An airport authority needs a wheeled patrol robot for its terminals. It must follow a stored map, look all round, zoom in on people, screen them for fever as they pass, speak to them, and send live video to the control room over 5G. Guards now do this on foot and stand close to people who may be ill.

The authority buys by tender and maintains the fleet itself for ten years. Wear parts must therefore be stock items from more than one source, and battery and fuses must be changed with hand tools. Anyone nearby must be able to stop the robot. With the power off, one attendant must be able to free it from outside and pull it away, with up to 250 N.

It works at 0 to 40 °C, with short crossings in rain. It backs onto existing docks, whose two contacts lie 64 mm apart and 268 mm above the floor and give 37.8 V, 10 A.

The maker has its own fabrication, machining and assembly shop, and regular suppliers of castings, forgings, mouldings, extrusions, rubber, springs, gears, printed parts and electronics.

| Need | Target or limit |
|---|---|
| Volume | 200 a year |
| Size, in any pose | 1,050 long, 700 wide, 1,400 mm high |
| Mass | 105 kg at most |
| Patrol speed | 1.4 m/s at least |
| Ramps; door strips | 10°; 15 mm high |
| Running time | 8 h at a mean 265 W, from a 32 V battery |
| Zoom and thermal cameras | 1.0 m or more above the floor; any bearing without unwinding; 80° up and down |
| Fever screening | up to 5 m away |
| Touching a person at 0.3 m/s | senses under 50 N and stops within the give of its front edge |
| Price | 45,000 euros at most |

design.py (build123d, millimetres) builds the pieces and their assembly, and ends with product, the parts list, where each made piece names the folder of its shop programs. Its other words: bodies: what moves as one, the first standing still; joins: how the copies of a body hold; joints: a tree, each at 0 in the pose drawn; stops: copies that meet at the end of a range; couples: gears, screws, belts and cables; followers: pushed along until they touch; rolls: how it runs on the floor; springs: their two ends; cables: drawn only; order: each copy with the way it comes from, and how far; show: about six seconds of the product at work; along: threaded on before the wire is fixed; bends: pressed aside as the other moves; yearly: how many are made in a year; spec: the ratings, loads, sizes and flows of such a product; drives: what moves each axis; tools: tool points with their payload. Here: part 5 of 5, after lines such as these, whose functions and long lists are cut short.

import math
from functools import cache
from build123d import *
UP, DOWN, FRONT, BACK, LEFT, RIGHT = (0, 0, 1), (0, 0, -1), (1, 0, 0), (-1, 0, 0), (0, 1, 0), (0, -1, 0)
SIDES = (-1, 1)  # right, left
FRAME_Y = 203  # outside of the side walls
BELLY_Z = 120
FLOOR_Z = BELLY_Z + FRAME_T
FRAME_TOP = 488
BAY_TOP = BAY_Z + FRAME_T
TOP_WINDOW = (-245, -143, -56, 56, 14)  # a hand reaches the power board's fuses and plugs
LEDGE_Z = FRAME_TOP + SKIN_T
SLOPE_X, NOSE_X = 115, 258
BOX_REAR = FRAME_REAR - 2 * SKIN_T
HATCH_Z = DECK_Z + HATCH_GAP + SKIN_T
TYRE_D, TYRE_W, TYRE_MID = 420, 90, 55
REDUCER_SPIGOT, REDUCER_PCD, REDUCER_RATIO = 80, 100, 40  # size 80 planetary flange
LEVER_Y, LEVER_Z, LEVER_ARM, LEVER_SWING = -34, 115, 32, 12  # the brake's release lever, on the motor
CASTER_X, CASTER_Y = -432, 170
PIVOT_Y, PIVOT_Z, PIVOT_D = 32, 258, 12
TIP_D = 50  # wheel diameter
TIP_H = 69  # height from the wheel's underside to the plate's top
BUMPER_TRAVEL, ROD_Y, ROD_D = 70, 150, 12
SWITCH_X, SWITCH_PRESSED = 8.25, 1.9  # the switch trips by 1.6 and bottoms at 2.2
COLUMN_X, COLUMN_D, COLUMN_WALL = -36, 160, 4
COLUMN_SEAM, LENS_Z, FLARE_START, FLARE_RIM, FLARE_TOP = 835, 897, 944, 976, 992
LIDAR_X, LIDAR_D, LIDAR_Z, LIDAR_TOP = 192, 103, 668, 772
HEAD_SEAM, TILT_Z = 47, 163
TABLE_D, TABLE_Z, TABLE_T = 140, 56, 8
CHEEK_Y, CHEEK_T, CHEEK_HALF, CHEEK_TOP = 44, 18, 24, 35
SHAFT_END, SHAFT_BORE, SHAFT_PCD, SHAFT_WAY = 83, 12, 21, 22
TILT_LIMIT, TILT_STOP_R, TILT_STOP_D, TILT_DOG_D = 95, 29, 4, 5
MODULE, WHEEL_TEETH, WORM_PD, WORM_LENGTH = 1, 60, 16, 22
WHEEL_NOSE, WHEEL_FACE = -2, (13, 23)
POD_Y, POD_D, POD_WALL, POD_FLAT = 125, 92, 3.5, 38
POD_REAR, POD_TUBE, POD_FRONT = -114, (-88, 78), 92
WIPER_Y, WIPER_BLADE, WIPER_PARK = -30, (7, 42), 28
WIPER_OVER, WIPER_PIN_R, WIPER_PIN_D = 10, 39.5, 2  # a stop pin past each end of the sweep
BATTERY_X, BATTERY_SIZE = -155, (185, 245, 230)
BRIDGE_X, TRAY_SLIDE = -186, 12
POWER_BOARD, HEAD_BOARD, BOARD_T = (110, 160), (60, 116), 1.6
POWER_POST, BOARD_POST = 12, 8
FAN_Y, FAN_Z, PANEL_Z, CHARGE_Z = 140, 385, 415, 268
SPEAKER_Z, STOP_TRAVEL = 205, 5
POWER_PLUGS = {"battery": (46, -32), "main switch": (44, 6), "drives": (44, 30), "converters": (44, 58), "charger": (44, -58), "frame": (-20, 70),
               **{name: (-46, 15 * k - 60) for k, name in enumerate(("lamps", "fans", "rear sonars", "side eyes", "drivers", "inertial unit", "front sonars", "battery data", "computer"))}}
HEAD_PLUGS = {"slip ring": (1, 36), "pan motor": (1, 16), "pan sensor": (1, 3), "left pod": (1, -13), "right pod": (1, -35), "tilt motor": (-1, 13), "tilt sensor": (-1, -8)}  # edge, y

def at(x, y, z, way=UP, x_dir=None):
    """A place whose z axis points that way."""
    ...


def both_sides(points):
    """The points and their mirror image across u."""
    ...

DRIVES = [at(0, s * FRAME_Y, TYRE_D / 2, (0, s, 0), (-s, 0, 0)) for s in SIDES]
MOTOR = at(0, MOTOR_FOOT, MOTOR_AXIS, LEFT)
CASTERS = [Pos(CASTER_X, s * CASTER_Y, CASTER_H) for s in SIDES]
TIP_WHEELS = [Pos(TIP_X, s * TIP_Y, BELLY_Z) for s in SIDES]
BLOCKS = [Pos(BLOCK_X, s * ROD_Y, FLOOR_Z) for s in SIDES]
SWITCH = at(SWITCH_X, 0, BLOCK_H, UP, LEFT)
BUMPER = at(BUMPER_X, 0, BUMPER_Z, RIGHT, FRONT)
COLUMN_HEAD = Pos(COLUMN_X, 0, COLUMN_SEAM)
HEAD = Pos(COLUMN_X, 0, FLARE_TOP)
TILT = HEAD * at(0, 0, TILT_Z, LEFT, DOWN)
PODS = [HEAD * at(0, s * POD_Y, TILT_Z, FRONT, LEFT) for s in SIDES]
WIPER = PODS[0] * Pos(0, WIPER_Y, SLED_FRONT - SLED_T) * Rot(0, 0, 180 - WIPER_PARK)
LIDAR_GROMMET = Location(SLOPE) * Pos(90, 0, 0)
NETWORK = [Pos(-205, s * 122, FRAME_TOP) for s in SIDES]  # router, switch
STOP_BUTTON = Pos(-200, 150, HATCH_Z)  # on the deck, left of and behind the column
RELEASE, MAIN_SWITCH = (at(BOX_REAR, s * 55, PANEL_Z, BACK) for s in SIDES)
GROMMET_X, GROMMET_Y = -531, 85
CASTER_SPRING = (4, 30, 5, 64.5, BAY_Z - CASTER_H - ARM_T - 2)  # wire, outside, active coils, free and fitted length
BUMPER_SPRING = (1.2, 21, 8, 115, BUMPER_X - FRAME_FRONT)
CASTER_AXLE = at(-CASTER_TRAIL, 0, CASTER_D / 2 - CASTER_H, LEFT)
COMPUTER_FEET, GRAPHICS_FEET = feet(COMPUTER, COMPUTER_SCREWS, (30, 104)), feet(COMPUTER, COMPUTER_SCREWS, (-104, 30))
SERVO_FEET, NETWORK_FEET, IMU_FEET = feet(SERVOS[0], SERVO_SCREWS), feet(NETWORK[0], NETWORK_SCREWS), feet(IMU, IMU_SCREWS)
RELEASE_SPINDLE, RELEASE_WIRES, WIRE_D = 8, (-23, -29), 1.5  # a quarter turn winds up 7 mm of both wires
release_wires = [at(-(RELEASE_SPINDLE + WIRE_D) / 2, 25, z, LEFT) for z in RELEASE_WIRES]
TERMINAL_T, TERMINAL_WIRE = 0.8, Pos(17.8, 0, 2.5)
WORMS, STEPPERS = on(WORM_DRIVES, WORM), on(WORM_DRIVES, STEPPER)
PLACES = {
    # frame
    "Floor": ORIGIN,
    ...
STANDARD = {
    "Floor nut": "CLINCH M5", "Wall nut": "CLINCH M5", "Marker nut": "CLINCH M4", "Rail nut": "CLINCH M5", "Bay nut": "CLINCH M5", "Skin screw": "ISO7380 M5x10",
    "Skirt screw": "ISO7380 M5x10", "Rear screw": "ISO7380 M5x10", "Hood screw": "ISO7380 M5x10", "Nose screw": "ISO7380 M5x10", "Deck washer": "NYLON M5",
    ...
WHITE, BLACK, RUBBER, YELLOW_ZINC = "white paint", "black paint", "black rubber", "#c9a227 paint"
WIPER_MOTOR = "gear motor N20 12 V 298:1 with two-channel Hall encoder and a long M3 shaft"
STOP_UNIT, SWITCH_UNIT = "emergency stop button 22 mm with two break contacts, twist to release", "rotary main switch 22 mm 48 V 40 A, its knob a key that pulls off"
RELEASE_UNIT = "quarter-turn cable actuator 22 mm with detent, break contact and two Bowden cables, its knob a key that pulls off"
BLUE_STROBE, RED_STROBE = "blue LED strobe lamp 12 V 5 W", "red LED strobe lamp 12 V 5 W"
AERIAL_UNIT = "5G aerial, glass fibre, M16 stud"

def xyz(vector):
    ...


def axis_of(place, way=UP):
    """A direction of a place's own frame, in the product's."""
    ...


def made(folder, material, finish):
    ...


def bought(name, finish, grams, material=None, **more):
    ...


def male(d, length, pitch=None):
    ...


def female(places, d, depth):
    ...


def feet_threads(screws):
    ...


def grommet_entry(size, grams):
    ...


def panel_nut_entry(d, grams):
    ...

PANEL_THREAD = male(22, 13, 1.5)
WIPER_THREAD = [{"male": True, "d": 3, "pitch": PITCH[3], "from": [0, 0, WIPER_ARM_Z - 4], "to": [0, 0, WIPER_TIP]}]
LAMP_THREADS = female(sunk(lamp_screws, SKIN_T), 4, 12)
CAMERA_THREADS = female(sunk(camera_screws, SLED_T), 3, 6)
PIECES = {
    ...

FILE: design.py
    "Zoom camera": bought("zoom block camera 1080p 12 V 4 W", "black plastic", 270, threads=CAMERA_THREADS),
    "Thermal core": bought("thermal camera core 384 x 288 with 19 mm lens 12 V 3 W", "black plastic", 190, threads=CAMERA_THREADS),
    "Glass window": bought("coated glass window 80 x 3, drilled", "#14181c plastic", 38, "glass"),
    "Germanium window": bought("germanium window 80 x 3, hard-coated", "#202428 plastic", 80, "glass"),
    "Wiper motor": bought(WIPER_MOTOR, "brass", 9, threads=female([at(x, 0, 0) for x in (-4.5, 4.5)], 1.6, 3)),
    "Wiper shaft": bought(WIPER_MOTOR, "steel", 1, threads=WIPER_THREAD),
    "Wiper blade": bought("wiper blade 35, with steel spine and saddle", "light grey rubber", 0.6, "rubber EPDM"),
    "Wiper seal": bought("gland ring for a 3 mm shaft in a 6 mm hole, NBR", RUBBER, 0.1, "rubber NBR"),
    "Pod plug": bought("blanking plug 32 EPDM", RUBBER, 4, "rubber EPDM"),
    "Power board": made("power_board", "FR4", "green plastic"),
    "Battery": bought("lithium-ion battery pack 32 V 100 Ah (9S20P) with protection board, thermistor and plugged leads", "blue plastic", 17000),
    "Computer": bought("fanless industrial computer 9-36 V 60 W", "dark grey paint", 2800, threads=feet_threads(COMPUTER_FEET)),
    "Graphics box": bought("expansion box with graphics card and fan 24 V 75 W", "dark grey paint", 5200, threads=feet_threads(GRAPHICS_FEET)),
    "Servo driver": bought("servo driver 20-60 V 10 A (30 A peak), CAN, with stop and forward-limit inputs and a brake output on its own 24 V supply", BLACK, 400, threads=feet_threads(SERVO_FEET)),
    "Router": bought("5G router with satellite receiver 12 V 8 W", "dark grey paint", 380, threads=feet_threads(NETWORK_FEET)),
    "Network switch": bought("gigabit switch, 8 ports, passing 12 V to its cameras, 5 W", "dark grey paint", 300, threads=feet_threads(NETWORK_FEET)),
    "Inertial unit": bought("inertial measurement unit 12 V 0.5 W", "orange plastic", 60, threads=feet_threads(IMU_FEET)),
    "Rail": bought("top hat rail 35 x 7.5, 280 long", "zinc steel", 95, "galvanised steel DX51D"),
    "Head fuse": bought("electronic fuse for the rail 24 V 2 A, resets itself", "light grey plastic", 65),
    "Contactor": bought("DC contactor, two poles, 60 V 40 A, coil 24 V", "dark grey plastic", 330),
    "Safety relay": bought("safety relay 24 V 2 W, two channels, with reset input, instant and delayed contacts", "yellow plastic", 180),
    "Converter 24 V": bought("DC converter 18-75 V to 24 V 10 A", "grey plastic", 400),
    "Converter 12 V": bought("DC converter 18-75 V to 12 V 5 A", "grey plastic", 220),
    "Speaker": bought("speaker 78 mm with amplifier 12 V 10 W", "black plastic", 190),
    "Fan": bought("fan 80 x 25, 12 V 2 W", "black plastic", 85, "PBT-GF30"),
    "Fan filter": bought("filter cassette for an 80 mm fan", "black plastic", 15, "ABS"),
    "Stop button": bought(STOP_UNIT, "yellow plastic", 14, threads=PANEL_THREAD),
    "Stop button head": bought(STOP_UNIT, "red plastic", 12),
    "Main switch": bought(SWITCH_UNIT, "black plastic", 14, threads=PANEL_THREAD),
    "Main switch knob": bought(SWITCH_UNIT, "black plastic", 8),
    "Stop contacts": bought(STOP_UNIT, "grey plastic", 28),
    "Main contacts": bought(SWITCH_UNIT, "grey plastic", 110),
    "Brake release": bought(RELEASE_UNIT, "black plastic", 14, threads=PANEL_THREAD),
    "Release knob": bought(RELEASE_UNIT, "yellow plastic", 8),
    "Release case": bought(RELEASE_UNIT, "grey plastic", 90),
    "Panel nut": panel_nut_entry(22, 2),
    "Stop button nut": panel_nut_entry(22, 2),
    "Sonar": bought("ultrasonic sensor 12 V 0.3 W in a rubber bezel", "white plastic", 25, "rubber"),
    "Microphone": bought("panel microphone 12 mm in a rubber boot", RUBBER, 3, "rubber"),
    "Side eye": bought("infrared distance sensor 12 V 0.3 W, addressed RS-485, in a rubber boot", "light grey rubber", 8, "rubber"),
    "Lamp pad": bought("rubber pad for a strobe lamp", RUBBER, 55, "rubber EPDM"),
    "Blue lamp base": bought(BLUE_STROBE, "white plastic", 160, threads=LAMP_THREADS),
    "Blue lens": bought(BLUE_STROBE, "#1f4fd0 plastic", 50),
    "Red lamp base": bought(RED_STROBE, "white plastic", 160, threads=LAMP_THREADS),
    "Red lens": bought(RED_STROBE, "#e03a3a plastic", 50),
    "Aerial foot": bought(AERIAL_UNIT, "aluminium", 110, threads=male(16, 16, 1.5)),
    "Aerial rod": bought(AERIAL_UNIT, "white plastic", 160),
    "Satellite aerial": bought("satellite aerial, puck, M16 stud", "white plastic", 180, threads=male(16, 16, 1.5)),
    "Bay grommet": grommet_entry("20 x 15 x 3", 2),
    "Hood grommet": grommet_entry("20 x 4 x 2", 3),
    "Top grommet": grommet_entry("66 x 60 x 4", 8),
    "Wire saddle": bought("wire saddle 28 x 15, self-adhesive", "white plastic", 2, "PA6"),
    "Isolator": bought("rubber isolator 20 x 20, M6 both ends", RUBBER, 18, "rubber NR", threads=female([at(0, 0, 20), at(0, 0, 0, DOWN)], 6, 7)),
    **{name: {"bought": size, **({"finish": "stainless steel"} if size.startswith(("ISO7380", "TAPPING")) else {})} for name, size in STANDARD.items()},
}


def copies(names, half=None):
    """The copies of the pieces named; half picks the right (0) or left (1) ones, or those of pan (0) or tilt (1)."""
    found = []
    for name in names.split(", "):
        count = len(PLACES[name])
        found += [f"{name}-{k + 1}" for k in range(count) if half is None or k * 2 // count == half]
    return found


def place_of(copy):
    name, number = copy.rsplit("-", 1)
    return PLACES[name][int(number) - 1]


def joined(names, others, how):
    """Joins each copy to the nearest copy of the other piece."""
    return [[a, min(copies(others), key=lambda b: (place_of(b).position - place_of(a).position).length), how] for a in copies(names)]


def hinge(name, parent, place, body=None, **more):
    return {"name": name, "type": "hinge", "on": parent, "moves": body or name, "at": xyz(place.position), "axis": axis_of(place), **more}


HANDS, AXES = ("right", "left"), ("pan", "tilt")
ARM_SWING, WIPER_SWEEP = 8.2, 180 - 2 * WIPER_PARK

BODIES = {
    "chassis": ["Floor-1"],
    "bumper": copies("Bumper channel, Bumper edge, Bumper rod, Bumper flag, Flag screw, Channel bush, Channel washer, Channel screw"),
    "pan": copies("Turntable, Pan spacer, Pan outer ring, Pan retaining ring, Pan seal, Cheek, Cheek screw, Cheek dowel, Tilt outer ring, Tilt seal, Head shell, Shell skirt screw, Shell side screw, Shell spacer, Cheek foam, Crown tape, Neck tape, "
                  "Slip ring rotor, Rotor arm, Arm post, Rotor arm screw, Head board, Board post, Head board screw, Worm block, Worm block screw, Worm outer ring, Motor plate, Motor plate screw, "
                  "Stepper case, Stepper screw, Belt, Home sensor, Sensor screw, Worm block dowel, Tilt shim, Tilt wave washer, Tilt stop"),
    "tilt": copies("Tilt shaft, Tilt sleeve, Sleeve seal, Tilt inner ring, Shaft screw, Pod tube, Pod bezel, Pod cap, Pod seal, Pod plug, Pod screw, Right visor, Left visor, Visor washer, Visor screw, Sled, Sled screw, "
                   "Sled seat, Sled grommet, Pod dowel, Tilt dog, Wiper bezel, Wiper stop, Zoom camera, Thermal core, Camera screw, Glass window, Germanium window, Wiper motor, Wiper motor screw, Wiper seal") + copies("Worm wheel, Wheel key, Wheel set screw, Home magnet", 1),
    "wiper": copies("Wiper shaft, Wiper arm, Wiper blade, Wiper nut, Wiper back nut"),
    "stop button": copies("Stop button head"),
    "main switch": copies("Main switch knob"),
    "brake release": copies("Release knob"),
}
JOINTS = [
    hinge("pan", "chassis", HEAD),
    hinge("tilt", "pan", TILT, range=[-TILT_LIMIT, TILT_LIMIT]),
    hinge("wiper", "tilt", WIPER, range=[-WIPER_SWEEP - WIPER_OVER, WIPER_OVER]),
    {"name": "bumper", "type": "slide", "on": "chassis", "moves": "bumper", "at": xyz(BUMPER.position), "axis": BACK, "range": [0, BUMPER_TRAVEL]},
    {"name": "stop button", "type": "slide", "on": "chassis", "moves": "stop button", "at": xyz(STOP_BUTTON.position), "axis": DOWN, "range": [0, STOP_TRAVEL], "holds_by": ["Stop button-1", "Stop button head-1"]},
    hinge("main switch", "chassis", MAIN_SWITCH, range=[0, 90], holds_by=["Main switch-1", "Main switch knob-1"]),
    hinge("brake release", "chassis", RELEASE, range=[0, 90], holds_by=["Brake release-1", "Release knob-1"]),
]
STOPS = [{"joint": "bumper", "at": 0, "between": ["Bumper flag-1", "Rod bush-1"]}, {"joint": "bumper", "at": BUMPER_TRAVEL, "between": ["Bumper rod-1", "Front wall-1"]},
         {"joint": "tilt", "at": TILT_LIMIT, "between": ["Tilt dog-1", "Tilt stop-1"]}, {"joint": "tilt", "at": -TILT_LIMIT, "between": ["Tilt dog-1", "Tilt stop-2"]},
         {"joint": "wiper", "at": -WIPER_SWEEP - WIPER_OVER, "between": ["Wiper blade-1", "Wiper stop-1"]}, {"joint": "wiper", "at": WIPER_OVER, "between": ["Wiper blade-1", "Wiper stop-2"]}]
COUPLES, SPRINGS, FOLLOWERS = [], [], []
DRIVEN = [{"joint": "wiper", "by": ["Wiper motor-1", "Wiper shaft-1"], "rated": 0.1, "peak": 0.3, "speed": 300}]

for k, (hand, s) in enumerate(zip(HANDS, SIDES)):
    n, spring, rod_spring = k + 1, PLACES["Caster spring"][k], PLACES["Bumper spring"][k]
    BODIES[f"{hand} wheel"] = copies("Axle, Axle inner ring, Axle circlip, Reducer key, Reducer output, Hub key, Hub, Spoke guard, Rim, Tyre, Rim screw, Axle washer, Axle nut, Hub cap", k)
    BODIES[f"{hand} rotor"] = copies("Motor rotor, Reducer input", k)
    BODIES[f"{hand} arm"] = copies("Caster arm, Arm bush, Caster plate, Caster bolt, Caster nut", k)
    BODIES[f"{hand} swivel"], BODIES[f"{hand} caster"] = copies("Caster fork", k), copies("Caster wheel", k)
    BODIES[f"{hand} plunger"] = copies("Switch plunger", k)
    BODIES[f"{hand} brake lever"], BODIES[f"{hand} anti-tip"] = copies("Brake lever", k), copies("Anti-tip wheel", k)
    JOINTS += [
        hinge(f"{hand} wheel", "chassis", at(0, s * (FRAME_Y + TYRE_MID), TYRE_D / 2, LEFT)),
        hinge(f"{hand} rotor", "chassis", DRIVES[k] * MOTOR),
        hinge(f"{hand} arm", "chassis", at(CASTER_X, s * PIVOT_Y, PIVOT_Z, (s, 0, 0)), range=[0, ARM_SWING]),
        hinge(f"{hand} swivel", f"{hand} arm", CASTERS[k]),
        hinge(f"{hand} caster", f"{hand} swivel", CASTERS[k] * CASTER_AXLE),
        hinge(f"{hand} anti-tip", "chassis", TIP_WHEELS[k] * at(0, 0, TIP_D / 2 - TIP_H, LEFT)),
        hinge(f"{hand} brake lever", "chassis", PLACES["Brake lever"][k], range=[0, LEVER_SWING]),
        {"name": f"{hand} plunger", "type": "slide", "on": "chassis", "moves": f"{hand} plunger", "at": xyz((BLOCKS[k] * SWITCH * Pos(6.3, 8, 5.15)).position), "axis": BACK, "range": [0, SWITCH_PRESSED]},
    ]
    STOPS += [{"joint": f"{hand} arm", "at": 0, "between": [f"Caster arm-{n}", f"Arm bolt-{n}"]}, {"joint": f"{hand} arm", "at": ARM_SWING, "between": [f"Caster arm-{n}", "Rear bay-1"]}]
    COUPLES.append({"follows": f"{hand} rotor", "drive": f"{hand} wheel", "ratio": s * REDUCER_RATIO, "between": [f"Reducer input-{n}", f"Reducer output-{n}"], "unit": True})
    COUPLES.append({"follows": f"{hand} brake lever", "drive": "brake release", "ratio": LEVER_SWING / 90, "cable": True})
    FOLLOWERS.append({"joint": f"{hand} plunger", "between": [f"Switch plunger-{n}", f"Bumper flag-{n}"], "toward": 1})
    SPRINGS += [{"copy": f"Caster spring-{n}", "from": [f"{hand} arm", xyz(spring.position)], "to": ["chassis", xyz((spring * Pos(0, 0, CASTER_SPRING[4])).position)]},
                {"copy": f"Bumper spring-{n}", "from": ["chassis", xyz(rod_spring.position)], "to": ["bumper", xyz((rod_spring * Pos(0, 0, BUMPER_SPRING[4])).position)]}]
    DRIVEN.append({"joint": f"{hand} wheel", "by": [f"Motor stator-{n}", f"Motor rotor-{n}"], "rated": 29, "peak": 80, "speed": 450, "brake": True})

for k, name in enumerate(AXES):
    n = k + 1
    BODIES[f"{name} worm"] = copies("Worm, Worm inner ring, Worm pulley, Worm pulley screw", k)
    BODIES[f"{name} rotor"] = copies("Stepper rotor, Motor pulley, Motor pulley screw", k)
    JOINTS += [hinge(f"{name} worm", "pan", WORMS[k]), hinge(f"{name} rotor", "pan", STEPPERS[k])]
    COUPLES += [{"follows": f"{name} worm", "drive": name, "ratio": (-WHEEL_TEETH, WHEEL_TEETH)[k], "between": [f"Worm-{n}", f"Worm wheel-{n}"]},
                {"follows": f"{name} rotor", "drive": f"{name} worm", "between": [f"Motor pulley-{n}", f"Worm pulley-{n}"], "belt": f"Belt-{n}"}]
    DRIVEN.append({"joint": name, "by": [f"Stepper case-{n}", f"Stepper rotor-{n}"], "rated": 3, "peak": 5, "speed": (60, 40)[k]})

# axle nuts, set screws and all screws in tapped metal go in with medium thread-locker; the worms run in grease;
# column head and head base are bedded in flange sealant; aerials and ring lenses sit on gaskets of their own
JOINS = [
    *joined("Front wall, Rear bay, Right wall, Left wall", "Floor", "weld"), *joined("Front wall, Rear bay", "Right wall", "weld"), *joined("Front wall, Rear bay", "Left wall", "weld"),
    *joined("Pivot rib", "Rear bay", "weld"), ["Bearer-1", "Right wall-1", "weld"], ["Bearer-2", "Left wall-1", "weld"], *joined("Column flange, Column lid", "Column tube", "weld"),
    *([nut, "Left wall-1" if place_of(nut).position.Y > 0 else "Right wall-1", "press"] for nut in copies("Wall nut, Marker nut")),
    *joined("Floor nut, Anti-tip nut", "Floor", "press"), *joined("Rail nut", "Front wall", "press"), *joined("Bay nut", "Rear bay", "press"), *joined("Top plate dowel", "Bearer", "press"), *joined("Hatch nut", "Deck cover", "crimp"),
    *joined("Rear skin nut", "Rear skin", "press"), *joined("Power post", "Battery bridge", "press"), *joined("Plinth nut", "Lidar plinth", "press"), *joined("Hatch gasket", "Deck cover", "glue"),
    *joined("Deck gasket", "Hood", "glue"), ["Skin gusset-1", "Right skin-1", "weld"], ["Skin gusset-2", "Left skin-1", "weld"], *joined("Collar ring", "Column tube", "press"),
    *joined("Bay grommet", "Rear bay", "snap"), *joined("Hood grommet", "Hood", "snap"), *joined("Top grommet, Edge trim", "Top plate", "snap"),
    *([saddle, "Left wall-1" if place_of(saddle).position.Y > 0 else "Right wall-1", "glue"] for saddle in copies("Wire saddle")), *joined("Bumper edge", "Bumper channel", "glue"),
    *joined("Microphone", "Deck cover", "press"), *joined("Side eye", "Deck cover", "snap"), *joined("Aerial plate", "Hatch", "glue"),
    *joined("Stop contacts", "Stop button", "snap"), *joined("Main contacts", "Main switch", "snap"), *joined("Release case", "Brake release", "snap"),
    *([sonar, ("Hood-1", "Rear skin-1")[k // 2], "snap"] for k, sonar in enumerate(copies("Sonar"))),
    *joined("Axle inner ring", "Axle", "press"), *joined("Axle outer ring, Axle seal", "Bearing housing", "press"), *joined("Hub cap", "Rim", "press"),
    *([bush, f"Caster arm-{k // 2 + 1}", "press"] for k, bush in enumerate(copies("Arm bush"))), *joined("Pin circlip", "Pivot pin", "snap"), *joined("Rod bush", "Bumper block", "press"),
    *joined("Lidar plinth, Plinth gusset", "Hood", "weld"), *joined("Plinth gusset", "Lidar plinth", "weld"), *joined("Lidar post", "Lidar foot", "weld"),
    *joined("Shell spacer, Cheek foam", "Cheek", "glue"), *joined("Lidar dowel", "Lidar seat", "press"),
    # Sliding rings are set in retaining compound, but for the left tilt bearing's, which floats on its wave washer.
    *joined("Pan inner ring", "Pan spindle", "glue"), ["Tilt outer ring-1", "Cheek-1", "glue"], *joined("Pan outer ring, Pan seal, Cheek dowel", "Turntable", "press"),
    *joined("Tilt inner ring, Tilt dog, Pod dowel", "Tilt shaft", "press"), *joined("Tilt seal, Tilt stop", "Cheek", "press"), *joined("Worm block dowel", "Worm block", "press"),
    *joined("Worm inner ring", "Worm", "press"), *joined("Worm outer ring", "Worm block", "press"), *joined("Home magnet", "Worm wheel", "glue"),
    *([tape, "Head shell-1", "glue"] for tape in copies("Crown tape, Neck tape")), *joined("Wiper seal", "Glass window", "press"),
    *joined("Pod plug", "Pod tube", "snap"), *joined("Sled grommet", "Sled", "snap"),
    *joined("Glass window, Germanium window, Sled seat", "Wiper bezel, Pod bezel", "glue"), *joined("Wiper stop", "Wiper bezel", "press"), *joined("Wiper blade", "Wiper arm", "glue"),
    *joined("Head fuse, Contactor, Safety relay, Converter 24 V, Converter 12 V", "Rail", "snap"), *joined("Battery pad", "Battery bridge", "glue"),
]


def put(names, way=UP, travel=40, half=None):
    """Steps that bring copies in piece by piece, each from a direction of its own frame; those that come the same way share a step."""
    steps = {}
    for copy in copies(names, half):
        steps.setdefault((copy.rsplit("-", 1)[0], *axis_of(place_of(copy), way)), []).append(copy)
    return [{"put": together, "from": list(key[1:]), "travel": travel} for key, together in steps.items()]


def sidle(name, travel, aside, half=None):
    """Steps for screws that come from the side before they go in along their axes; aside gives that move for each place."""
    return [{"put": [copy], "path": [axis_of(place_of(copy), (0, 0, travel)), xyz(aside(place_of(copy).position))]} for copy in copies(name, half)]


def start(names, half=None):
    return {"put": copies(names, half)}


def bring(what, way, travel):
    return {"put": what if isinstance(what, list) else [what], "from": xyz(way), "travel": travel}


def group(name, *steps):
    return {"group": name, "steps": list(steps)}


def bearing(kind, number, way, travel):
    return bring([f"{kind} inner ring-{number}", f"{kind} outer ring-{number}"], way, travel)


def drive_steps(k):
    """The bearings are pressed on the axle by their inner rings and go with it into the warmed housing; then reducer and motor from inside."""
    hand, out = HANDS[k], Vector(0, SIDES[k], 0)
    return [
        group(f"{hand} shaft", start("Axle", k), bearing("Axle", 2 * k + 2, -out, 90), *put("Axle spacer", DOWN, 70, k), bearing("Axle", 2 * k + 1, -out, 60), *put("Axle circlip", DOWN, 50, k)),
        group(f"{hand} axle", start("Bearing housing", k), bring(f"@{hand} shaft", out, 100), *put("Housing circlip", UP, 60, k), *put("Axle seal", DOWN, 60, k), *put("Reducer key, Hub key", UP, 20, k)),
        bring(f"@{hand} axle", out, 50), *sidle("Housing screw", 60, lambda p: (0, 0, 380), k),
        group(f"{hand} drive", start("Reducer case, Reducer output, Reducer input", k), bring(copies("Motor stator, Motor brake, Brake lever, Motor encoder, Motor rotor", k), UP, 40), *put("Motor screw", UP, 160, k)),
        {"put": [f"@{hand} drive"], "path": [xyz(out * -45), [0, 0, 340]]}, *put("Reducer screw", UP, 90, k),
    ]


def caster_steps(k):
    hand = HANDS[k]
    return [
        group(f"{hand} caster", start("Caster arm", k), *put("Arm bush", UP, 15, k), bring(copies("Caster plate, Caster fork, Caster wheel", k), DOWN, 30), *sidle("Caster bolt", 22, lambda p: (0, p.Y - SIDES[k] * CASTER_Y, 0), k), *put("Caster nut", UP, 40, k),
              *put("Caster spring", UP, 60, k), *put("Spring guide", DOWN, 40, k)),
        bring(f"@{hand} caster", DOWN, 200), *put("Pivot pin", UP, 200, k), *put("Pin circlip", UP, 10, k), *put("Arm bolt", UP, 90, k), *put("Arm nut", UP, 20, k),
    ]


def bumper_steps(k):
    hand = HANDS[k]
    return [
        group(f"{hand} guide", start("Bumper block", k), *put("Rod bush", UP, 15, k), bring(copies("Bumper switch, Switch plunger", k), UP, 20), *put("Switch screw", UP, 25, k)),
        bring(f"@{hand} guide", UP, 300), *put("Block screw", UP, 20, k),
    ]


def wheel_steps(k):
    hand, out = HANDS[k], Vector(0, SIDES[k], 0)
    return [
        group(f"{hand} wheel", start("Rim, Tyre", k), *put("Spoke guard, Hub", DOWN, 90, k), *put("Rim screw", UP, 70, k)),
        bring(f"@{hand} wheel", out, 100), *put("Axle washer, Axle nut, Hub cap", UP, 40, k),
    ]


def worm_steps(k):
    """A worm drive on the bench."""
    name, along = AXES[k], axis_of(WORMS[k])
    return [
        group(f"{name} worm", start("Worm", k), bearing("Worm", 2 * k + 1, -Vector(along), 15), bearing("Worm", 2 * k + 2, along, 35)),
        # The endless belt doesn't pass the flanges: it is laid round the loose pulleys and goes on with them, the motor plate slack, and is then tensioned.
        group(f"{name} belt", start("Worm pulley, Motor pulley", k), {"put": copies("Belt", k), "in_place": "wound"}),
        group(f"{name} drive", start("Worm block", k), bring(f"@{name} worm", along, 60), *put("Motor plate", UP, 30, k), *put("Motor plate screw", UP, 30, k), bring(copies("Stepper case, Stepper rotor", k), -Vector(along), 70),
              *put("Stepper screw, Home sensor, Sensor screw", UP, 50, k), bring(f"@{name} belt", along, 25), *put("Worm pulley screw, Motor pulley screw", UP, 25, k)),
    ]


def pod_steps(k):
    hand = HANDS[k]
    wiper = [*put("Sled grommet", UP, 40), bring(copies("Wiper motor, Wiper shaft"), BACK, 30), *put("Wiper motor screw", UP, 25)] if k == 0 else []
    return [
        bring(f"Pod tube-{k + 1}", (0, SIDES[k], 0), 20), *put("Shaft screw", UP, 100, 1 - k), *put("Pod plug", UP, 15, k),
        group(f"{hand} camera", start("Pod cap", k), bring(f"Pod seal-{2 * k + 1}", FRONT, 20), *put("Sled", UP, 40, k), *put("Sled screw", UP, 200, k), *wiper,
              *put(("Zoom camera", "Thermal core")[k], LEFT, 70), *put("Camera screw", UP, 30, k)),
        bring(f"@{hand} camera", BACK, 200),
        group(f"{hand} bezel", start(("Wiper bezel", "Pod bezel")[k]), bring(f"Pod seal-{2 * k + 2}", BACK, 20), *put("Sled seat", DOWN, 15, k), *put(("Wiper stop, Glass window, Wiper seal", "Germanium window")[k], UP, 10)),
        bring(f"@{hand} bezel", FRONT, 40), *put("Pod screw", UP, 15, k), bring(copies(("Right visor", "Left visor")[k]), UP, 100), *put("Visor washer, Visor screw", UP, 15, k),
    ]


def cheek_steps(k):
    out = Vector(0, SIDES[k], 0)
    return [group(f"{HANDS[k]} cheek", start("Cheek", k), *put("Tilt stop", UP, 15) * k, *put(("Tilt shim", "Tilt wave washer")[k], DOWN, 25), bearing("Tilt", k + 1, out, 25), *put("Tilt seal", DOWN, 15, k))]


HEAD_STEPS = [
    start("Turntable"), bearing("Pan", 2, DOWN, 50), *put("Pan spacer", DOWN, 40), bearing("Pan", 1, DOWN, 25), *put("Pan retaining ring, Pan seal", DOWN, 20), *put("Arm post", UP, 15),
    *put("Pan spindle", DOWN, 70), *put("Wheel key", UP, 10, 0), *put("Worm wheel", UP, 40, 0), *put("Wheel set screw, Home magnet", UP, 60, 0),
    bring(copies("Slip ring stator, Slip ring rotor"), UP, 50), *put("Slip ring screw, Rotor arm, Rotor arm screw, Cheek dowel", UP, 40),
    bring("@pan drive", FRONT, 60), *put("Worm block dowel, Worm block screw", UP, 50, 0), bring("@yoke", UP, 150), *put("Cheek screw", UP, 50), *put("Head base", DOWN, 50), *put("Spindle screw", UP, 20),
    *put("Board post, Head board, Head board screw, Shell spacer, Cheek foam, Sleeve seal", UP, 25), *pod_steps(0), *pod_steps(1), *put("Wiper back nut, Wiper blade, Wiper arm, Wiper nut", UP, 15),
    group("front shell", start("Head shell", 0), bring(copies("Crown tape, Neck tape"), BACK, 10)), bring("@front shell", FRONT, 90), *put("Head shell", FRONT, 90, 1), *put("Shell skirt screw, Shell side screw", UP, 20),
]

ORDER = [
    start("Floor"), *put("Front wall, Rear bay", UP, 20), bring("Right wall-1", RIGHT, 60), bring("Left wall-1", LEFT, 60), *put("Pivot rib", DOWN, 200), bring(copies("Bearer"), UP, 30),
    *put("Floor nut, Anti-tip nut, Wall nut, Marker nut, Rail nut, Bay nut", UP, 8), *(bring(copies("Anti-tip fork, Anti-tip wheel", k), DOWN, 20) for k in range(2)), *put("Anti-tip screw", UP, 80),
    *put("Wire saddle", UP, 10), *put("Bay grommet, Isolator", UP, 200), *put("Isolator screw", UP, 15), *drive_steps(0), *drive_steps(1), *caster_steps(0), *caster_steps(1),
    *bumper_steps(0), *bumper_steps(1),
    *put("Bumper rod", UP, 60), *put("Bumper flag", DOWN, 15), *put("Flag screw", UP, 20), *put("Bumper spring", UP, 95),
    *put("Channel bush", DOWN, 15, 0), *put("Bumper channel", FRONT, 20), *put("Channel bush", UP, 30, 1), *put("Channel washer, Channel screw", UP, 40), *put("Bumper edge", UP, 630),
    *put("Speaker", DOWN, 10), *put("Speaker screw, Speaker nut", UP, 15), *put("Servo driver, Inertial unit", UP, 380), *put("Floor screw", UP, 15),
    group("rail", start("Rail"), *put("Head fuse, Contactor, Safety relay, Converter 24 V, Converter 12 V", UP, 15)), bring("@rail", UP, 200), *put("Rail screw", UP, 15),
    group("bridge", start("Battery bridge"), *put("Power post, Battery pad", DOWN, 15)), bring("@bridge", UP, 380), *put("Bridge screw, Power board, Power board screw", UP, 380),
    group("computer", start("Computer tray"), *put("Computer, Graphics box", UP, 20), *put("Computer screw", UP, 15)), bring("@computer", UP, 200), *put("Tray screw", UP, 220),
    group("column", start("Column flange"), *put("Column tube, Column lid", UP, 20)),
    group("top", start("Top plate"), *put("Top grommet, Edge trim, Lifting eye, Eye nut", UP, 20), bring("@column", UP, 20), *put("Router, Network switch", UP, 20), *put("Column screw, Network screw", UP, 45)),
    *put("Top plate dowel", UP, 20), bring("@top", UP, 60), *put("Top plate screw", UP, 45),
    *(group(f"{hand} skin", start(f"{hand.title()} skin"), *put("Skin gusset", FRONT, 30, k)) for k, hand in enumerate(HANDS)),
    bring("@right skin", RIGHT, 120), bring("@left skin", LEFT, 120), *put("Skin screw, Skirt screw, Side marker, Marker screw", UP, 20),
    group("charger", start("Charge block"), *put("Charge contact, Contact screw, Contact sleeve, Contact washer, Contact nut", UP, 35)),
    group("rear", start("Rear skin"), *put("Rear skin nut", UP, 8), bring("@charger", BACK, 25), *put("Charge block screw, Contact terminal, Terminal nut, Grip, Grip screw, Fan", UP, 30), *put("Fan filter", DOWN, 10),
          *put("Fan screw", UP, 20), bring(copies("Brake release, Release knob"), BACK, 60), bring(copies("Main switch, Main switch knob"), BACK, 50), *put("Panel nut", UP, 50),
          *put("Release case, Main contacts", DOWN, 35), *put("Sonar", UP, 30, 1)),
    bring("@rear", BACK, 60), *put("Rear screw", UP, 15),
    group("lidar", start("Lidar seat"), *put("Lidar dowel", UP, 10), bring(copies("Lidar base, Lidar window, Lidar cap"), UP, 15), *put("Lidar screw", UP, 45)),
    group("plinth", start("Lidar plinth"), *put("Plinth nut", UP, 8)), group("post", start("Lidar foot"), *put("Lidar post", UP, 20)),
    group("hood", start("Hood"), bring("@plinth", UP, 130), bring(copies("Plinth gusset"), UP, 30), *put("Deck gasket", UP, 130), *put("Hood grommet", DOWN, 15), bring("@post", UP, 20), *put("Lidar foot screw", UP, 20),
          bring("@lidar", UP, 40), *put("Clocking screw, Post screw", UP, 20)),
    bring("@hood", UP, 650), *put("Sonar", UP, 30, 0), *put("Frame terminal, Hood screw, Nose screw, Deck post", UP, 20), *wheel_steps(0), *wheel_steps(1),
    group("deck", start("Deck cover"), *put("Hatch nut, Hatch gasket, Microphone, Side eye", UP, 20)),
    bring("@deck", UP, 360), *put("Deck washer, Deck screw", UP, 30), *put("Collar ring", UP, 230), *put("Column head", UP, 15), *put("Column head screw", UP, 170), *put("Ring camera", UP, 45),
    *(bring([lamp, lens], axis_of(place_of(lamp)), 45) for lamp, lens in zip(copies("Ring lamp"), copies("Ring lamp lens"))), *sidle("Barrel nut", 30, lambda p: (0, 0, 130)),

    *worm_steps(0), *worm_steps(1), *cheek_steps(0), *cheek_steps(1),
    group("yoke", start("Tilt shaft"), *put("Tilt dog, Pod dowel", UP, 15), *put("Wheel key", UP, 10, 1), *put("Worm wheel", DOWN, 70, 1), *put("Wheel set screw, Home magnet", UP, 20, 1), bring("@right cheek", RIGHT, 50), bring("@left cheek", LEFT, 50),
          *put("Tilt sleeve", UP, 35), bring("@tilt drive", BACK, 60), *put("Worm block dowel, Worm block screw", UP, 30, 1)),
    group("head", *HEAD_STEPS), bring("@head", UP, 20), *sidle("Head screw", 20, lambda p: (p.X - COLUMN_X, p.Y, 0)),
    *put("Hook screw", UP, 15), *put("Battery", DOWN, 260), {"put": ["Battery tray-1"], "path": [[-TRAY_SLIDE, 0, 0], [0, 0, -20]]}, *put("Belly screw", UP, 15),
    group("hatch", start("Hatch"), *put("Lamp pad", UP, 10), bring(copies("Blue lamp base, Blue lens"), UP, 10), bring(copies("Red lamp base, Red lens"), UP, 10), *put("Lamp screw", UP, 20),
          bring(copies("Aerial foot, Aerial rod"), UP, 25), *put("Satellite aerial, Aerial plate, Aerial washer, Aerial nut", UP, 25),
          bring(copies("Stop button, Stop button head"), UP, 30), *put("Stop button nut", UP, 30), *put("Stop contacts", DOWN, 20)),
    {"put": ["@hatch"], "path": [[0, 0, 60], [-300, 0, 0]]}, *put("Hatch screw", UP, 70),  # last, once the battery and the deck's leads are plugged in
]


def cable(d, finish, *way, frame=Location(), radius=None):
    """A cable in straight runs with round corners; a body's name starts the points that move with it."""
    body, points = "chassis", []
    for item in way:
        if isinstance(item, str):
            body = item
        else:
            points.append((body, (frame * Pos(item)).position))
    runs = [(b - a).normalized() for (_, a), (_, b) in zip(points, points[1:])]
    through = [(*points[0], runs[0])]
    for (body, corner), a, b in zip(points[1:-1], runs, runs[1:]):
        back = (radius or 3.3 * d) * math.tan(math.radians(a.get_angle(b)) / 2)
        through += [(body, corner - a * back, a), (body, corner + b * back, b)]
    return {"d": d, "finish": finish, "through": [[body, xyz(p), xyz(way)] for body, p, way in [*through, (*points[-1], runs[-1])]]}


def leads(d, apart, *way, frame=Location()):
    """A red and a black lead side by side."""
    return [cable(d, finish, *(tuple(Vector(p) + Vector(apart) * shift) for p in way), frame=frame) for finish, shift in ((RED, 0.5), (RUBBER, -0.5))]


def plug(name, z, shift=0):
    """The last two points of a cable that drops from this height into a plug of the power board."""
    x, y = POWER_PLUGS[name]
    return (BRIDGE_X + x, y + shift, z), (BRIDGE_X + x, y + shift, PLACES["Power board"][0].position.Z + BOARD_T)


def head_plug(name):
    """The last two points of a cable that comes up to a plug at the head board's edge."""
    edge, y = HEAD_PLUGS[name]
    z = TILT_Z + CHEEK_TOP + BOARD_POST + BOARD_T + 1.5
    return (edge * (HEAD_BOARD[0] / 2 + 12), y, z), (edge * (HEAD_BOARD[0] / 2 - 1), y, z)


def port(column, row):
    """The last four points of a cable that comes up through the top plate's window to the network switch."""
    x, y, z, under = NETWORK[1].position.X + 16 * column - 24, 42 - 8 * row, FRAME_TOP + 8 + 12 * row, PORT_Z + 6 * column
    return (TOP_WINDOW[1] + 15, y, under), (x, y, under), (x, y, z), (x, PORT_Y, z)


RED, BLUE, GREY, YELLOW = "red rubber", "blue rubber", "grey rubber", "yellow rubber"
LANE_Y, REAR_X, GAP_X = 187, -525, -272  # along the side walls, behind the computer, and between it and the top plate
PORT_Y, PORT_Z = NETWORK[1].position.Y - 61, 450
BATTERY_LEADS, BATTERY_TOP = BATTERY_X + 70, BELLY_Z + BATTERY_SIZE[2] + 14
SLIP_FOOT = FLARE_TOP + TABLE_Z + WHEEL_FACE[1] - 36
BOWDEN_Z, BOWDEN_R = BAY_TOP + 9, 40

# Rails
#   32 V, 30 A: battery, the power board's 30 A fuse, main switch, and back to the board (6 mm2). The switch cuts every load, on the dock too.
#   Charge, 37.8 V, 10 A: contacts, the board's 15 A fuse and two diodes, to the battery's side of the main switch. The contacts are dead off the dock.
#   32 V drives, 2 x 8 A, 2 x 22 A for a second: power board, contactor, both servo drivers (4 mm2).
#   24 V, 10 A: its converter feeds computer, graphics box and safety relay. The relay's instant contact passes it through the 2 A head fuse and the slip ring
#     to the head board, its delayed contact to the contactor's coil and to each driver's brake output (0.3 A).
#   12 V, 5 A: its converter feeds the speaker and the network switch, and through that the router, lidar, ring cameras and infrared lamps.
#   12 V, 2 A: made on the power board for strobes, fans, sonars, side eyes and inertial unit; 3.3 V for its controller.
#   Hood and frame are no return: a lead under a hood screw, on bare metal, bleeds their static to the power board.
#   A patrol draws 265 W with losses, brakes and driving; nine tenths of the pack's 3200 Wh last 10.9 hours, or 8.7 at 80% of its capacity.
# Loads and inputs
#   Wheel motors and their brakes: a servo driver each, by the motor cable; encoders by their own cables; the drivers hang on the board's CAN.
#   Pan and tilt steppers (1.3 A), home sensors, wiper with its two encoder channels, zoom and thermal cameras: the head board. The wiper homes against its stop pin.
#   Through the slip ring the zoom camera reaches the network switch; the thermal camera and the head board's RS-485 reach the computer.
#   Stop button and the brake release's break contact: the safety relay, which the computer resets once both are shut again. It cuts pan, tilt and wiper at once,
#     has both drivers stop, and drops contactor and brakes 0.6 s later; the computer stays on.
#   The drivers brake with 29 N m a wheel at most, 0.3 of the weight, and so more gently downhill; without power the spring brakes give 24 N m.
#     The inertial unit lowers the speed on slopes. Whatever still lifts the casters sets the robot on its anti-tip wheels.
#   Both bumper switches (make contacts, which the flags hold shut) lie in one loop through the drivers' forward-limit inputs, so the robot stops and can back off.
#     Lidar and sonars slow it to 0.3 m/s near anything, from which it stops within the bumper's stroke.
#   Fans and strobes: switches on the power board. Sonars, side eyes and battery data: its RS-485, each by its address. Inertial unit: its serial port.
#   Sound of speaker and microphone: the computer.
# Plugs, the cores in a cable, ties, and the spare length that lets hatch and rear skin come off are left out
CABLES = [
    *(cable(5, finish, *((BATTERY_LEADS, 10 * s - 32, z) for z in (BATTERY_TOP, 412)), *plug("battery", 412, 3.6 * s)) for finish, s in zip((RUBBER, RED), SIDES)),
    cable(5, RED, (REAR_X, 55, PANEL_Z + 25), (REAR_X, 55, 462), (REAR_X, LANE_Y, 462), (REAR_X, LANE_Y, 380), (-100, LANE_Y, 380), (-100, LANE_Y, 422), *plug("main switch", 422, -3.6)),
    cable(5, RED, (REAR_X, 55, PANEL_Z - 25), (REAR_X, 55, 349), (REAR_X, LANE_Y, 349), (-90, LANE_Y, 349), (-90, LANE_Y, 414), *plug("main switch", 414, 3.6)),
    cable(8, RUBBER, (205, -56, 354), (205, -56, 396), (60, -16, 404), *plug("drives", 404)),
    cable(5, RUBBER, (200, 21, 360), (200, 21, 392), (-50, 24, 392), *plug("converters", 392)),
    cable(4, RUBBER, (208, 40, 360), (208, 40, 376), (208, 70, 376), (208, 70, 360)),
    cable(5, RUBBER, (215, 28, 360), (215, 28, 388), (110, 150, 430), (-230, 150, 430), (-280, 150, 399), (-321, 150, 399), (-321, 119, 399)),
    cable(3, RUBBER, (226, 4, 360), (226, 4, 380), (226, -19, 380), (226, -19, 364.5)),
    cable(3, RED, (200, -19, 265.5), (200, -19, 252), (200, 111, 252), (200, 111, 276)),
    cable(4, RUBBER, (212, 111, 354), (212, 111, 398), (120, 0, 436), (COLUMN_X + 3, 0, 436), (COLUMN_X + 3, 0, SLIP_FOOT)),
    cable(4, GREY, (COLUMN_X - 3, 0, SLIP_FOOT), (COLUMN_X - 3, 0, PORT_Z + 6), *port(1, 1)),
    cable(4, BLUE, (COLUMN_X, 5, SLIP_FOOT), (COLUMN_X, 5, 444), (-240, 147, 444), (-302, 147, 444), (-302, 147, 479), (-302, 119, 479)),
    *leads(2, (2.2, 0, 0), (215, 75, 270), (215, 75, SPEAKER_Z), (215, 25, SPEAKER_Z)),
    cable(2, "green rubber", xyz((PLACES["Frame terminal"][0] * TERMINAL_WIRE).position), *((x, y, LEDGE_Z + 2.5) for x, y in ((-50, 170), (-152, 90), (-152, 48))), (-152, 48, 430), *plug("frame", 430)),
    cable(4, RUBBER, (215, 85, 360), (215, 85, 392), (100, 165, 430), (GAP_X, 165, 430), (GAP_X, 165, 502), (-250, 165, 502)),
    cable(4, BLUE, (-321, 119, 479), (-321, 140, 479), (-321, 140, 540), (*port(0, 1)[1][:2], 540), *port(0, 1)[2:]),
    cable(4, BLUE, *both_sides([(x, y, FRAME_TOP + 20) for x, y in ((-181, PORT_Y), (-181, 44), (-150, 44))])),
    cable(4, GREY, (172, 0, LIDAR_Z), (172, 0, 600), *(xyz((LIDAR_GROMMET * Pos(0, 0, z)).position) for z in (30, -22)), (60, -8, 444), (-60, -20, 444), *port(2, 1)),
    cable(4, YELLOW, xyz((STOP_BUTTON * Pos(0, -19, -36)).position), (-200, 100, HATCH_Z - 36), (-160, -34, HATCH_Z - 36), (-160, -34, 440), (100, -34, 440), (172, -19, 405), (172, -19, 364.5)),
    *leads(2, (2.2, 2.2, 0), (185, -19, 364.5), (185, -19, 410), (100, -LANE_Y, 425), (REAR_X, -LANE_Y, 425), (REAR_X, -LANE_Y, 455), (REAR_X, -55, 455), (REAR_X, -55, PANEL_Z + 25)),
    cable(3, GREY, (-336, 119, 399), (-336, 157, 399), (-280, 157, 399), (-230, 157, 430), (110, 157, 437), (198, -19, 402), (198, -19, 364.5)),
    cable(3, YELLOW, (210, -19, 364.5), (210, -19, 378), (222, -42, 378), (222, -42, 354)),
    cable(4, BLUE, (133, -85, 207), (133, -85, 300), (70, 0, 429), *plug("drivers", 429)),
    cable(4, BLUE, (141, -85, 207), (141, -85, 222), (141, 85, 222), (141, 85, 207)),
    cable(3, GREY, (0, 0, FLOOR_Z + 24), (0, 0, 260), (-8, 12, 434), *plug("inertial unit", 434)),
    cable(3, GREY, (BATTERY_LEADS, 42, BATTERY_TOP), (BATTERY_LEADS, 42, 400), *plug("battery data", 400)),
    cable(4, BLUE, (-321, 119, 359), (-321, 138, 359), (-250, 138, 392), *plug("computer", 392)),
    *leads(2, (0, 0, 2.2), (208, 0, SPEAKER_Z), (20, 20, SPEAKER_Z), (-36, 32, 270), (-36, 32, 438), (-240, 142, 438), (-312, 142, 438), (-312, 119, 438)),
    *leads(1, (0, 1.1, 0), (45.2, 0, 594), (45.2, 0, 530), (52, 0, 510), (40, 80, 510), (-40, 186, 510), (-300, 186, 510), (-330, 165, 510), (-330, 150, 439), (-330, 119, 439)),
    cable(3, RUBBER, (-295, -165, HATCH_Z - 16), (-295, -165, 504), (-250, -165, 504)),
    cable(3, RUBBER, (-372, 0, HATCH_Z - 16), (-372, 0, 530), (GAP_X, -80, 530), (GAP_X, -80, 504), (-250, -80, 504)),
    cable(3, GREY, "pan", (0, 0, 91), (0, 0, 112), (12, 33, 124), (42, 33, 150), *head_plug("slip ring"), frame=HEAD),
    cable(2.5, RUBBER, "pan", (38, 8, 113), (38, 20, 113), (42, 16, 150), *head_plug("pan motor"), frame=HEAD),
    cable(2, GREY, "pan", (43.1, 23, 92.5), (54, 23, 92.5), (54, 20, 145), (46, 2, 175), *head_plug("pan sensor"), frame=HEAD),
    cable(2.5, RUBBER, "pan", (-42, 13, TILT_Z + 8), *head_plug("tilt motor"), frame=HEAD),
    cable(2, GREY, "pan", (-43.1, -7.5, TILT_Z + 23), (-54, -7.5, TILT_Z + 23), *head_plug("tilt sensor"), frame=HEAD),
    cable(1.5, RUBBER, "tilt", (6, 0, -36), (6, 0, -46), (6, WIPER_Y, -46), (0, WIPER_Y, 25), (0, WIPER_Y, 52.5), frame=PODS[0]),
]
for k, s in enumerate(SIDES):
    pod_y, socket_x, lug = s * POD_Y, (-36, -8)[k], (PLACES["Contact terminal"][k] * TERMINAL_WIRE).position
    outlet, spindle = (xyz((RELEASE * release_wires[k] * Pos(0, 0, z)).position) for z in (0, -25))
    seat, lever = (xyz((DRIVES[k] * MOTOR * Pos(0, LEVER_Y - LEVER_ARM, z)).position) for z in (88, LEVER_Z - 3))
    bowden = [(x, y, BOWDEN_Z) for x, y in (outlet[:2], (-360, s * 70), (-240, seat[1]), seat[:2])]
    CABLES += [
        cable(5, RUBBER, outlet, *bowden, seat, radius=BOWDEN_R),
        cable(WIRE_D, "steel", "brake release", spindle, "chassis", *bowden, f"{HANDS[k]} brake lever", lever, radius=BOWDEN_R),
        cable(7, RUBBER, (196, -56 + 8 * s, 276), (196, -56 + 8 * s, 246), (63, s * 85, 246), (63, s * 85, 211)),
        cable(7, "orange rubber", (86, s * 85, 211), (86, s * 85, 290), (70, s * 30, 360), (0, s * 30, 360), (0, s * 62, 360)),
        cable(5, "green rubber", (112, s * 85, 207), (112, s * 85, 330), (60, s * 42, 419), (0, s * 42, 419), (0, s * 64, 419)),
        cable(2, YELLOW, (170, -19 + 5 * s, 265.5), (170, -19 + 5 * s, 238), (119, s * 85, 238), (119, s * 85, 207)),
        cable(3, RED, (182, -19 + 5 * s, 265.5), (182, -19 + 5 * s, 230), (74.5, s * 60, 230), (74.5, s * 85, 230), (74.5, s * 85, 211)),
        cable(3, YELLOW, (105, s * 85, 207), (105, s * 85, 222), (105, s * 115, 222), (233, s * ROD_Y, 215), (233, s * ROD_Y, 185.2), (219.3, s * ROD_Y, 185.2)),
        cable(4, (RUBBER, RED)[k], xyz(lug), xyz(lug + (0, s * 13, 0)), (GROMMET_X, s * (GROMMET_Y - 2), CHARGE_Z), (GROMMET_X, s * (GROMMET_Y - 2), 338),
              (GROMMET_X, s * LANE_Y, 338), (-80, s * LANE_Y, 338), (-80, s * LANE_Y, 376), (-118, s * 100, 376), (-118, 20 * s - 58, 398), *plug("charger", 398, 2.5 * s)),
        cable(3, GREY, (BOX_REAR + 24, s * 170, CHARGE_Z), (-523, s * 170, CHARGE_Z), (GROMMET_X, s * (GROMMET_Y + 2.5), CHARGE_Z), (GROMMET_X, s * (GROMMET_Y + 2.5), 330), (-523, s * 194, 330), (-240, s * 194, 330), (-240, s * 170, 398), *plug("rear sonars", 398, 1.5 * s)),
        cable(3, GREY, (NOSE_X - 24, s * 155, 275), (160, s * 155, 275), (110, s * 178, 406), (-170, s * 178, 406), *plug("front sonars", 406, 1.5 * s)),
        *leads(1.5, (0, 2.5 * s, 2), (-533, s * FAN_Y, FAN_Z), (-512, s * FAN_Y, FAN_Z), (-512, s * 192, 392), (-230, s * 192, 392), *plug("fans", 392, 2.5 * s)),
        cable(3, RUBBER, (-495, s * 112, HATCH_Z + 4), (-495, s * 112, 546), (-238, 1.5 * s - 38, 546), (-238, 1.5 * s - 38, 424), *plug("lamps", 424, 1.5 * s)),
        cable(3, GREY, (-140, s * 256.7, 513), (-140, s * 215, 513), (-245, s * 190, 527), *plug("side eyes", 527, 1.5 * s)),
        cable(2.5, BLUE, "pan", *head_plug(f"{HANDS[k]} pod")[::-1], (52, HEAD_PLUGS[f"{HANDS[k]} pod"][1], TILT_Z), "tilt", (30, SHAFT_WAY + 1.5 * s, TILT_Z), (0, SHAFT_WAY + 1.5 * s, TILT_Z), (0, pod_y - s * 28, TILT_Z),
              (-60, pod_y - s * 28, TILT_Z), (-60, pod_y, TILT_Z), (socket_x, pod_y, TILT_Z), frame=HEAD),
    ]
for k in range(4):
    ring_place, lens_z = COLUMN_HEAD * Rot(0, 0, 90 * k), LENS_Z - COLUMN_SEAM
    back, drop = (xyz((ring_place * Pos(r, 0, lens_z)).position) for r in (46, 16))
    CABLES += [cable(4, GREY, back, drop, (*drop[:2], PORT_Z + 6 * k), *port(k, 0)),
               *leads(1.5, (0, 0, 1.6), (46, 8, lens_z), (28, 8, lens_z), (24, 24, lens_z), (32.5, 32.5, lens_z), frame=ring_place)]

product = {
    "name": "5G police patrol robot with thermal head",
    "yearly": 200,
    "pieces": PIECES,
    "bodies": BODIES,
    "joins": JOINS,
    "joints": JOINTS,
    "stops": STOPS,
    "couples": COUPLES,
    "followers": FOLLOWERS,
    "springs": SPRINGS,
    "bends": [["Wiper blade-1", "Glass window-1"]],
    "drives": DRIVEN,
    "tools": [{"on": "Glass window-1", "at": xyz((PODS[0] * Pos(0, 0, POD_FRONT)).position), "payload_kg": 0}],
    "rolls": {"along": FRONT, "wheels": [["right wheel", "Tyre-1"], ["left wheel", "Tyre-2"], ["right caster", "Caster wheel-1"], ["left caster", "Caster wheel-2"]]},
    "cables": CABLES,
    "order": ORDER,
    "show": [
        {"move": {"roll": 600}, "seconds": 1.6},
        {"move": {"pan": -70, "tilt": -20}, "seconds": 1.2},
        {"light": True, "move": {"pan": 110, "tilt": 25, "wiper": -WIPER_SWEEP}, "seconds": 2},
        {"move": {"pan": 0, "tilt": 0, "wiper": 0}, "seconds": 1.3},
    ],
    "spec": {"size": [975, 620, 1228], "grams": 86000, "volts": 32, "watts": 265, "run_hours": 8},
}
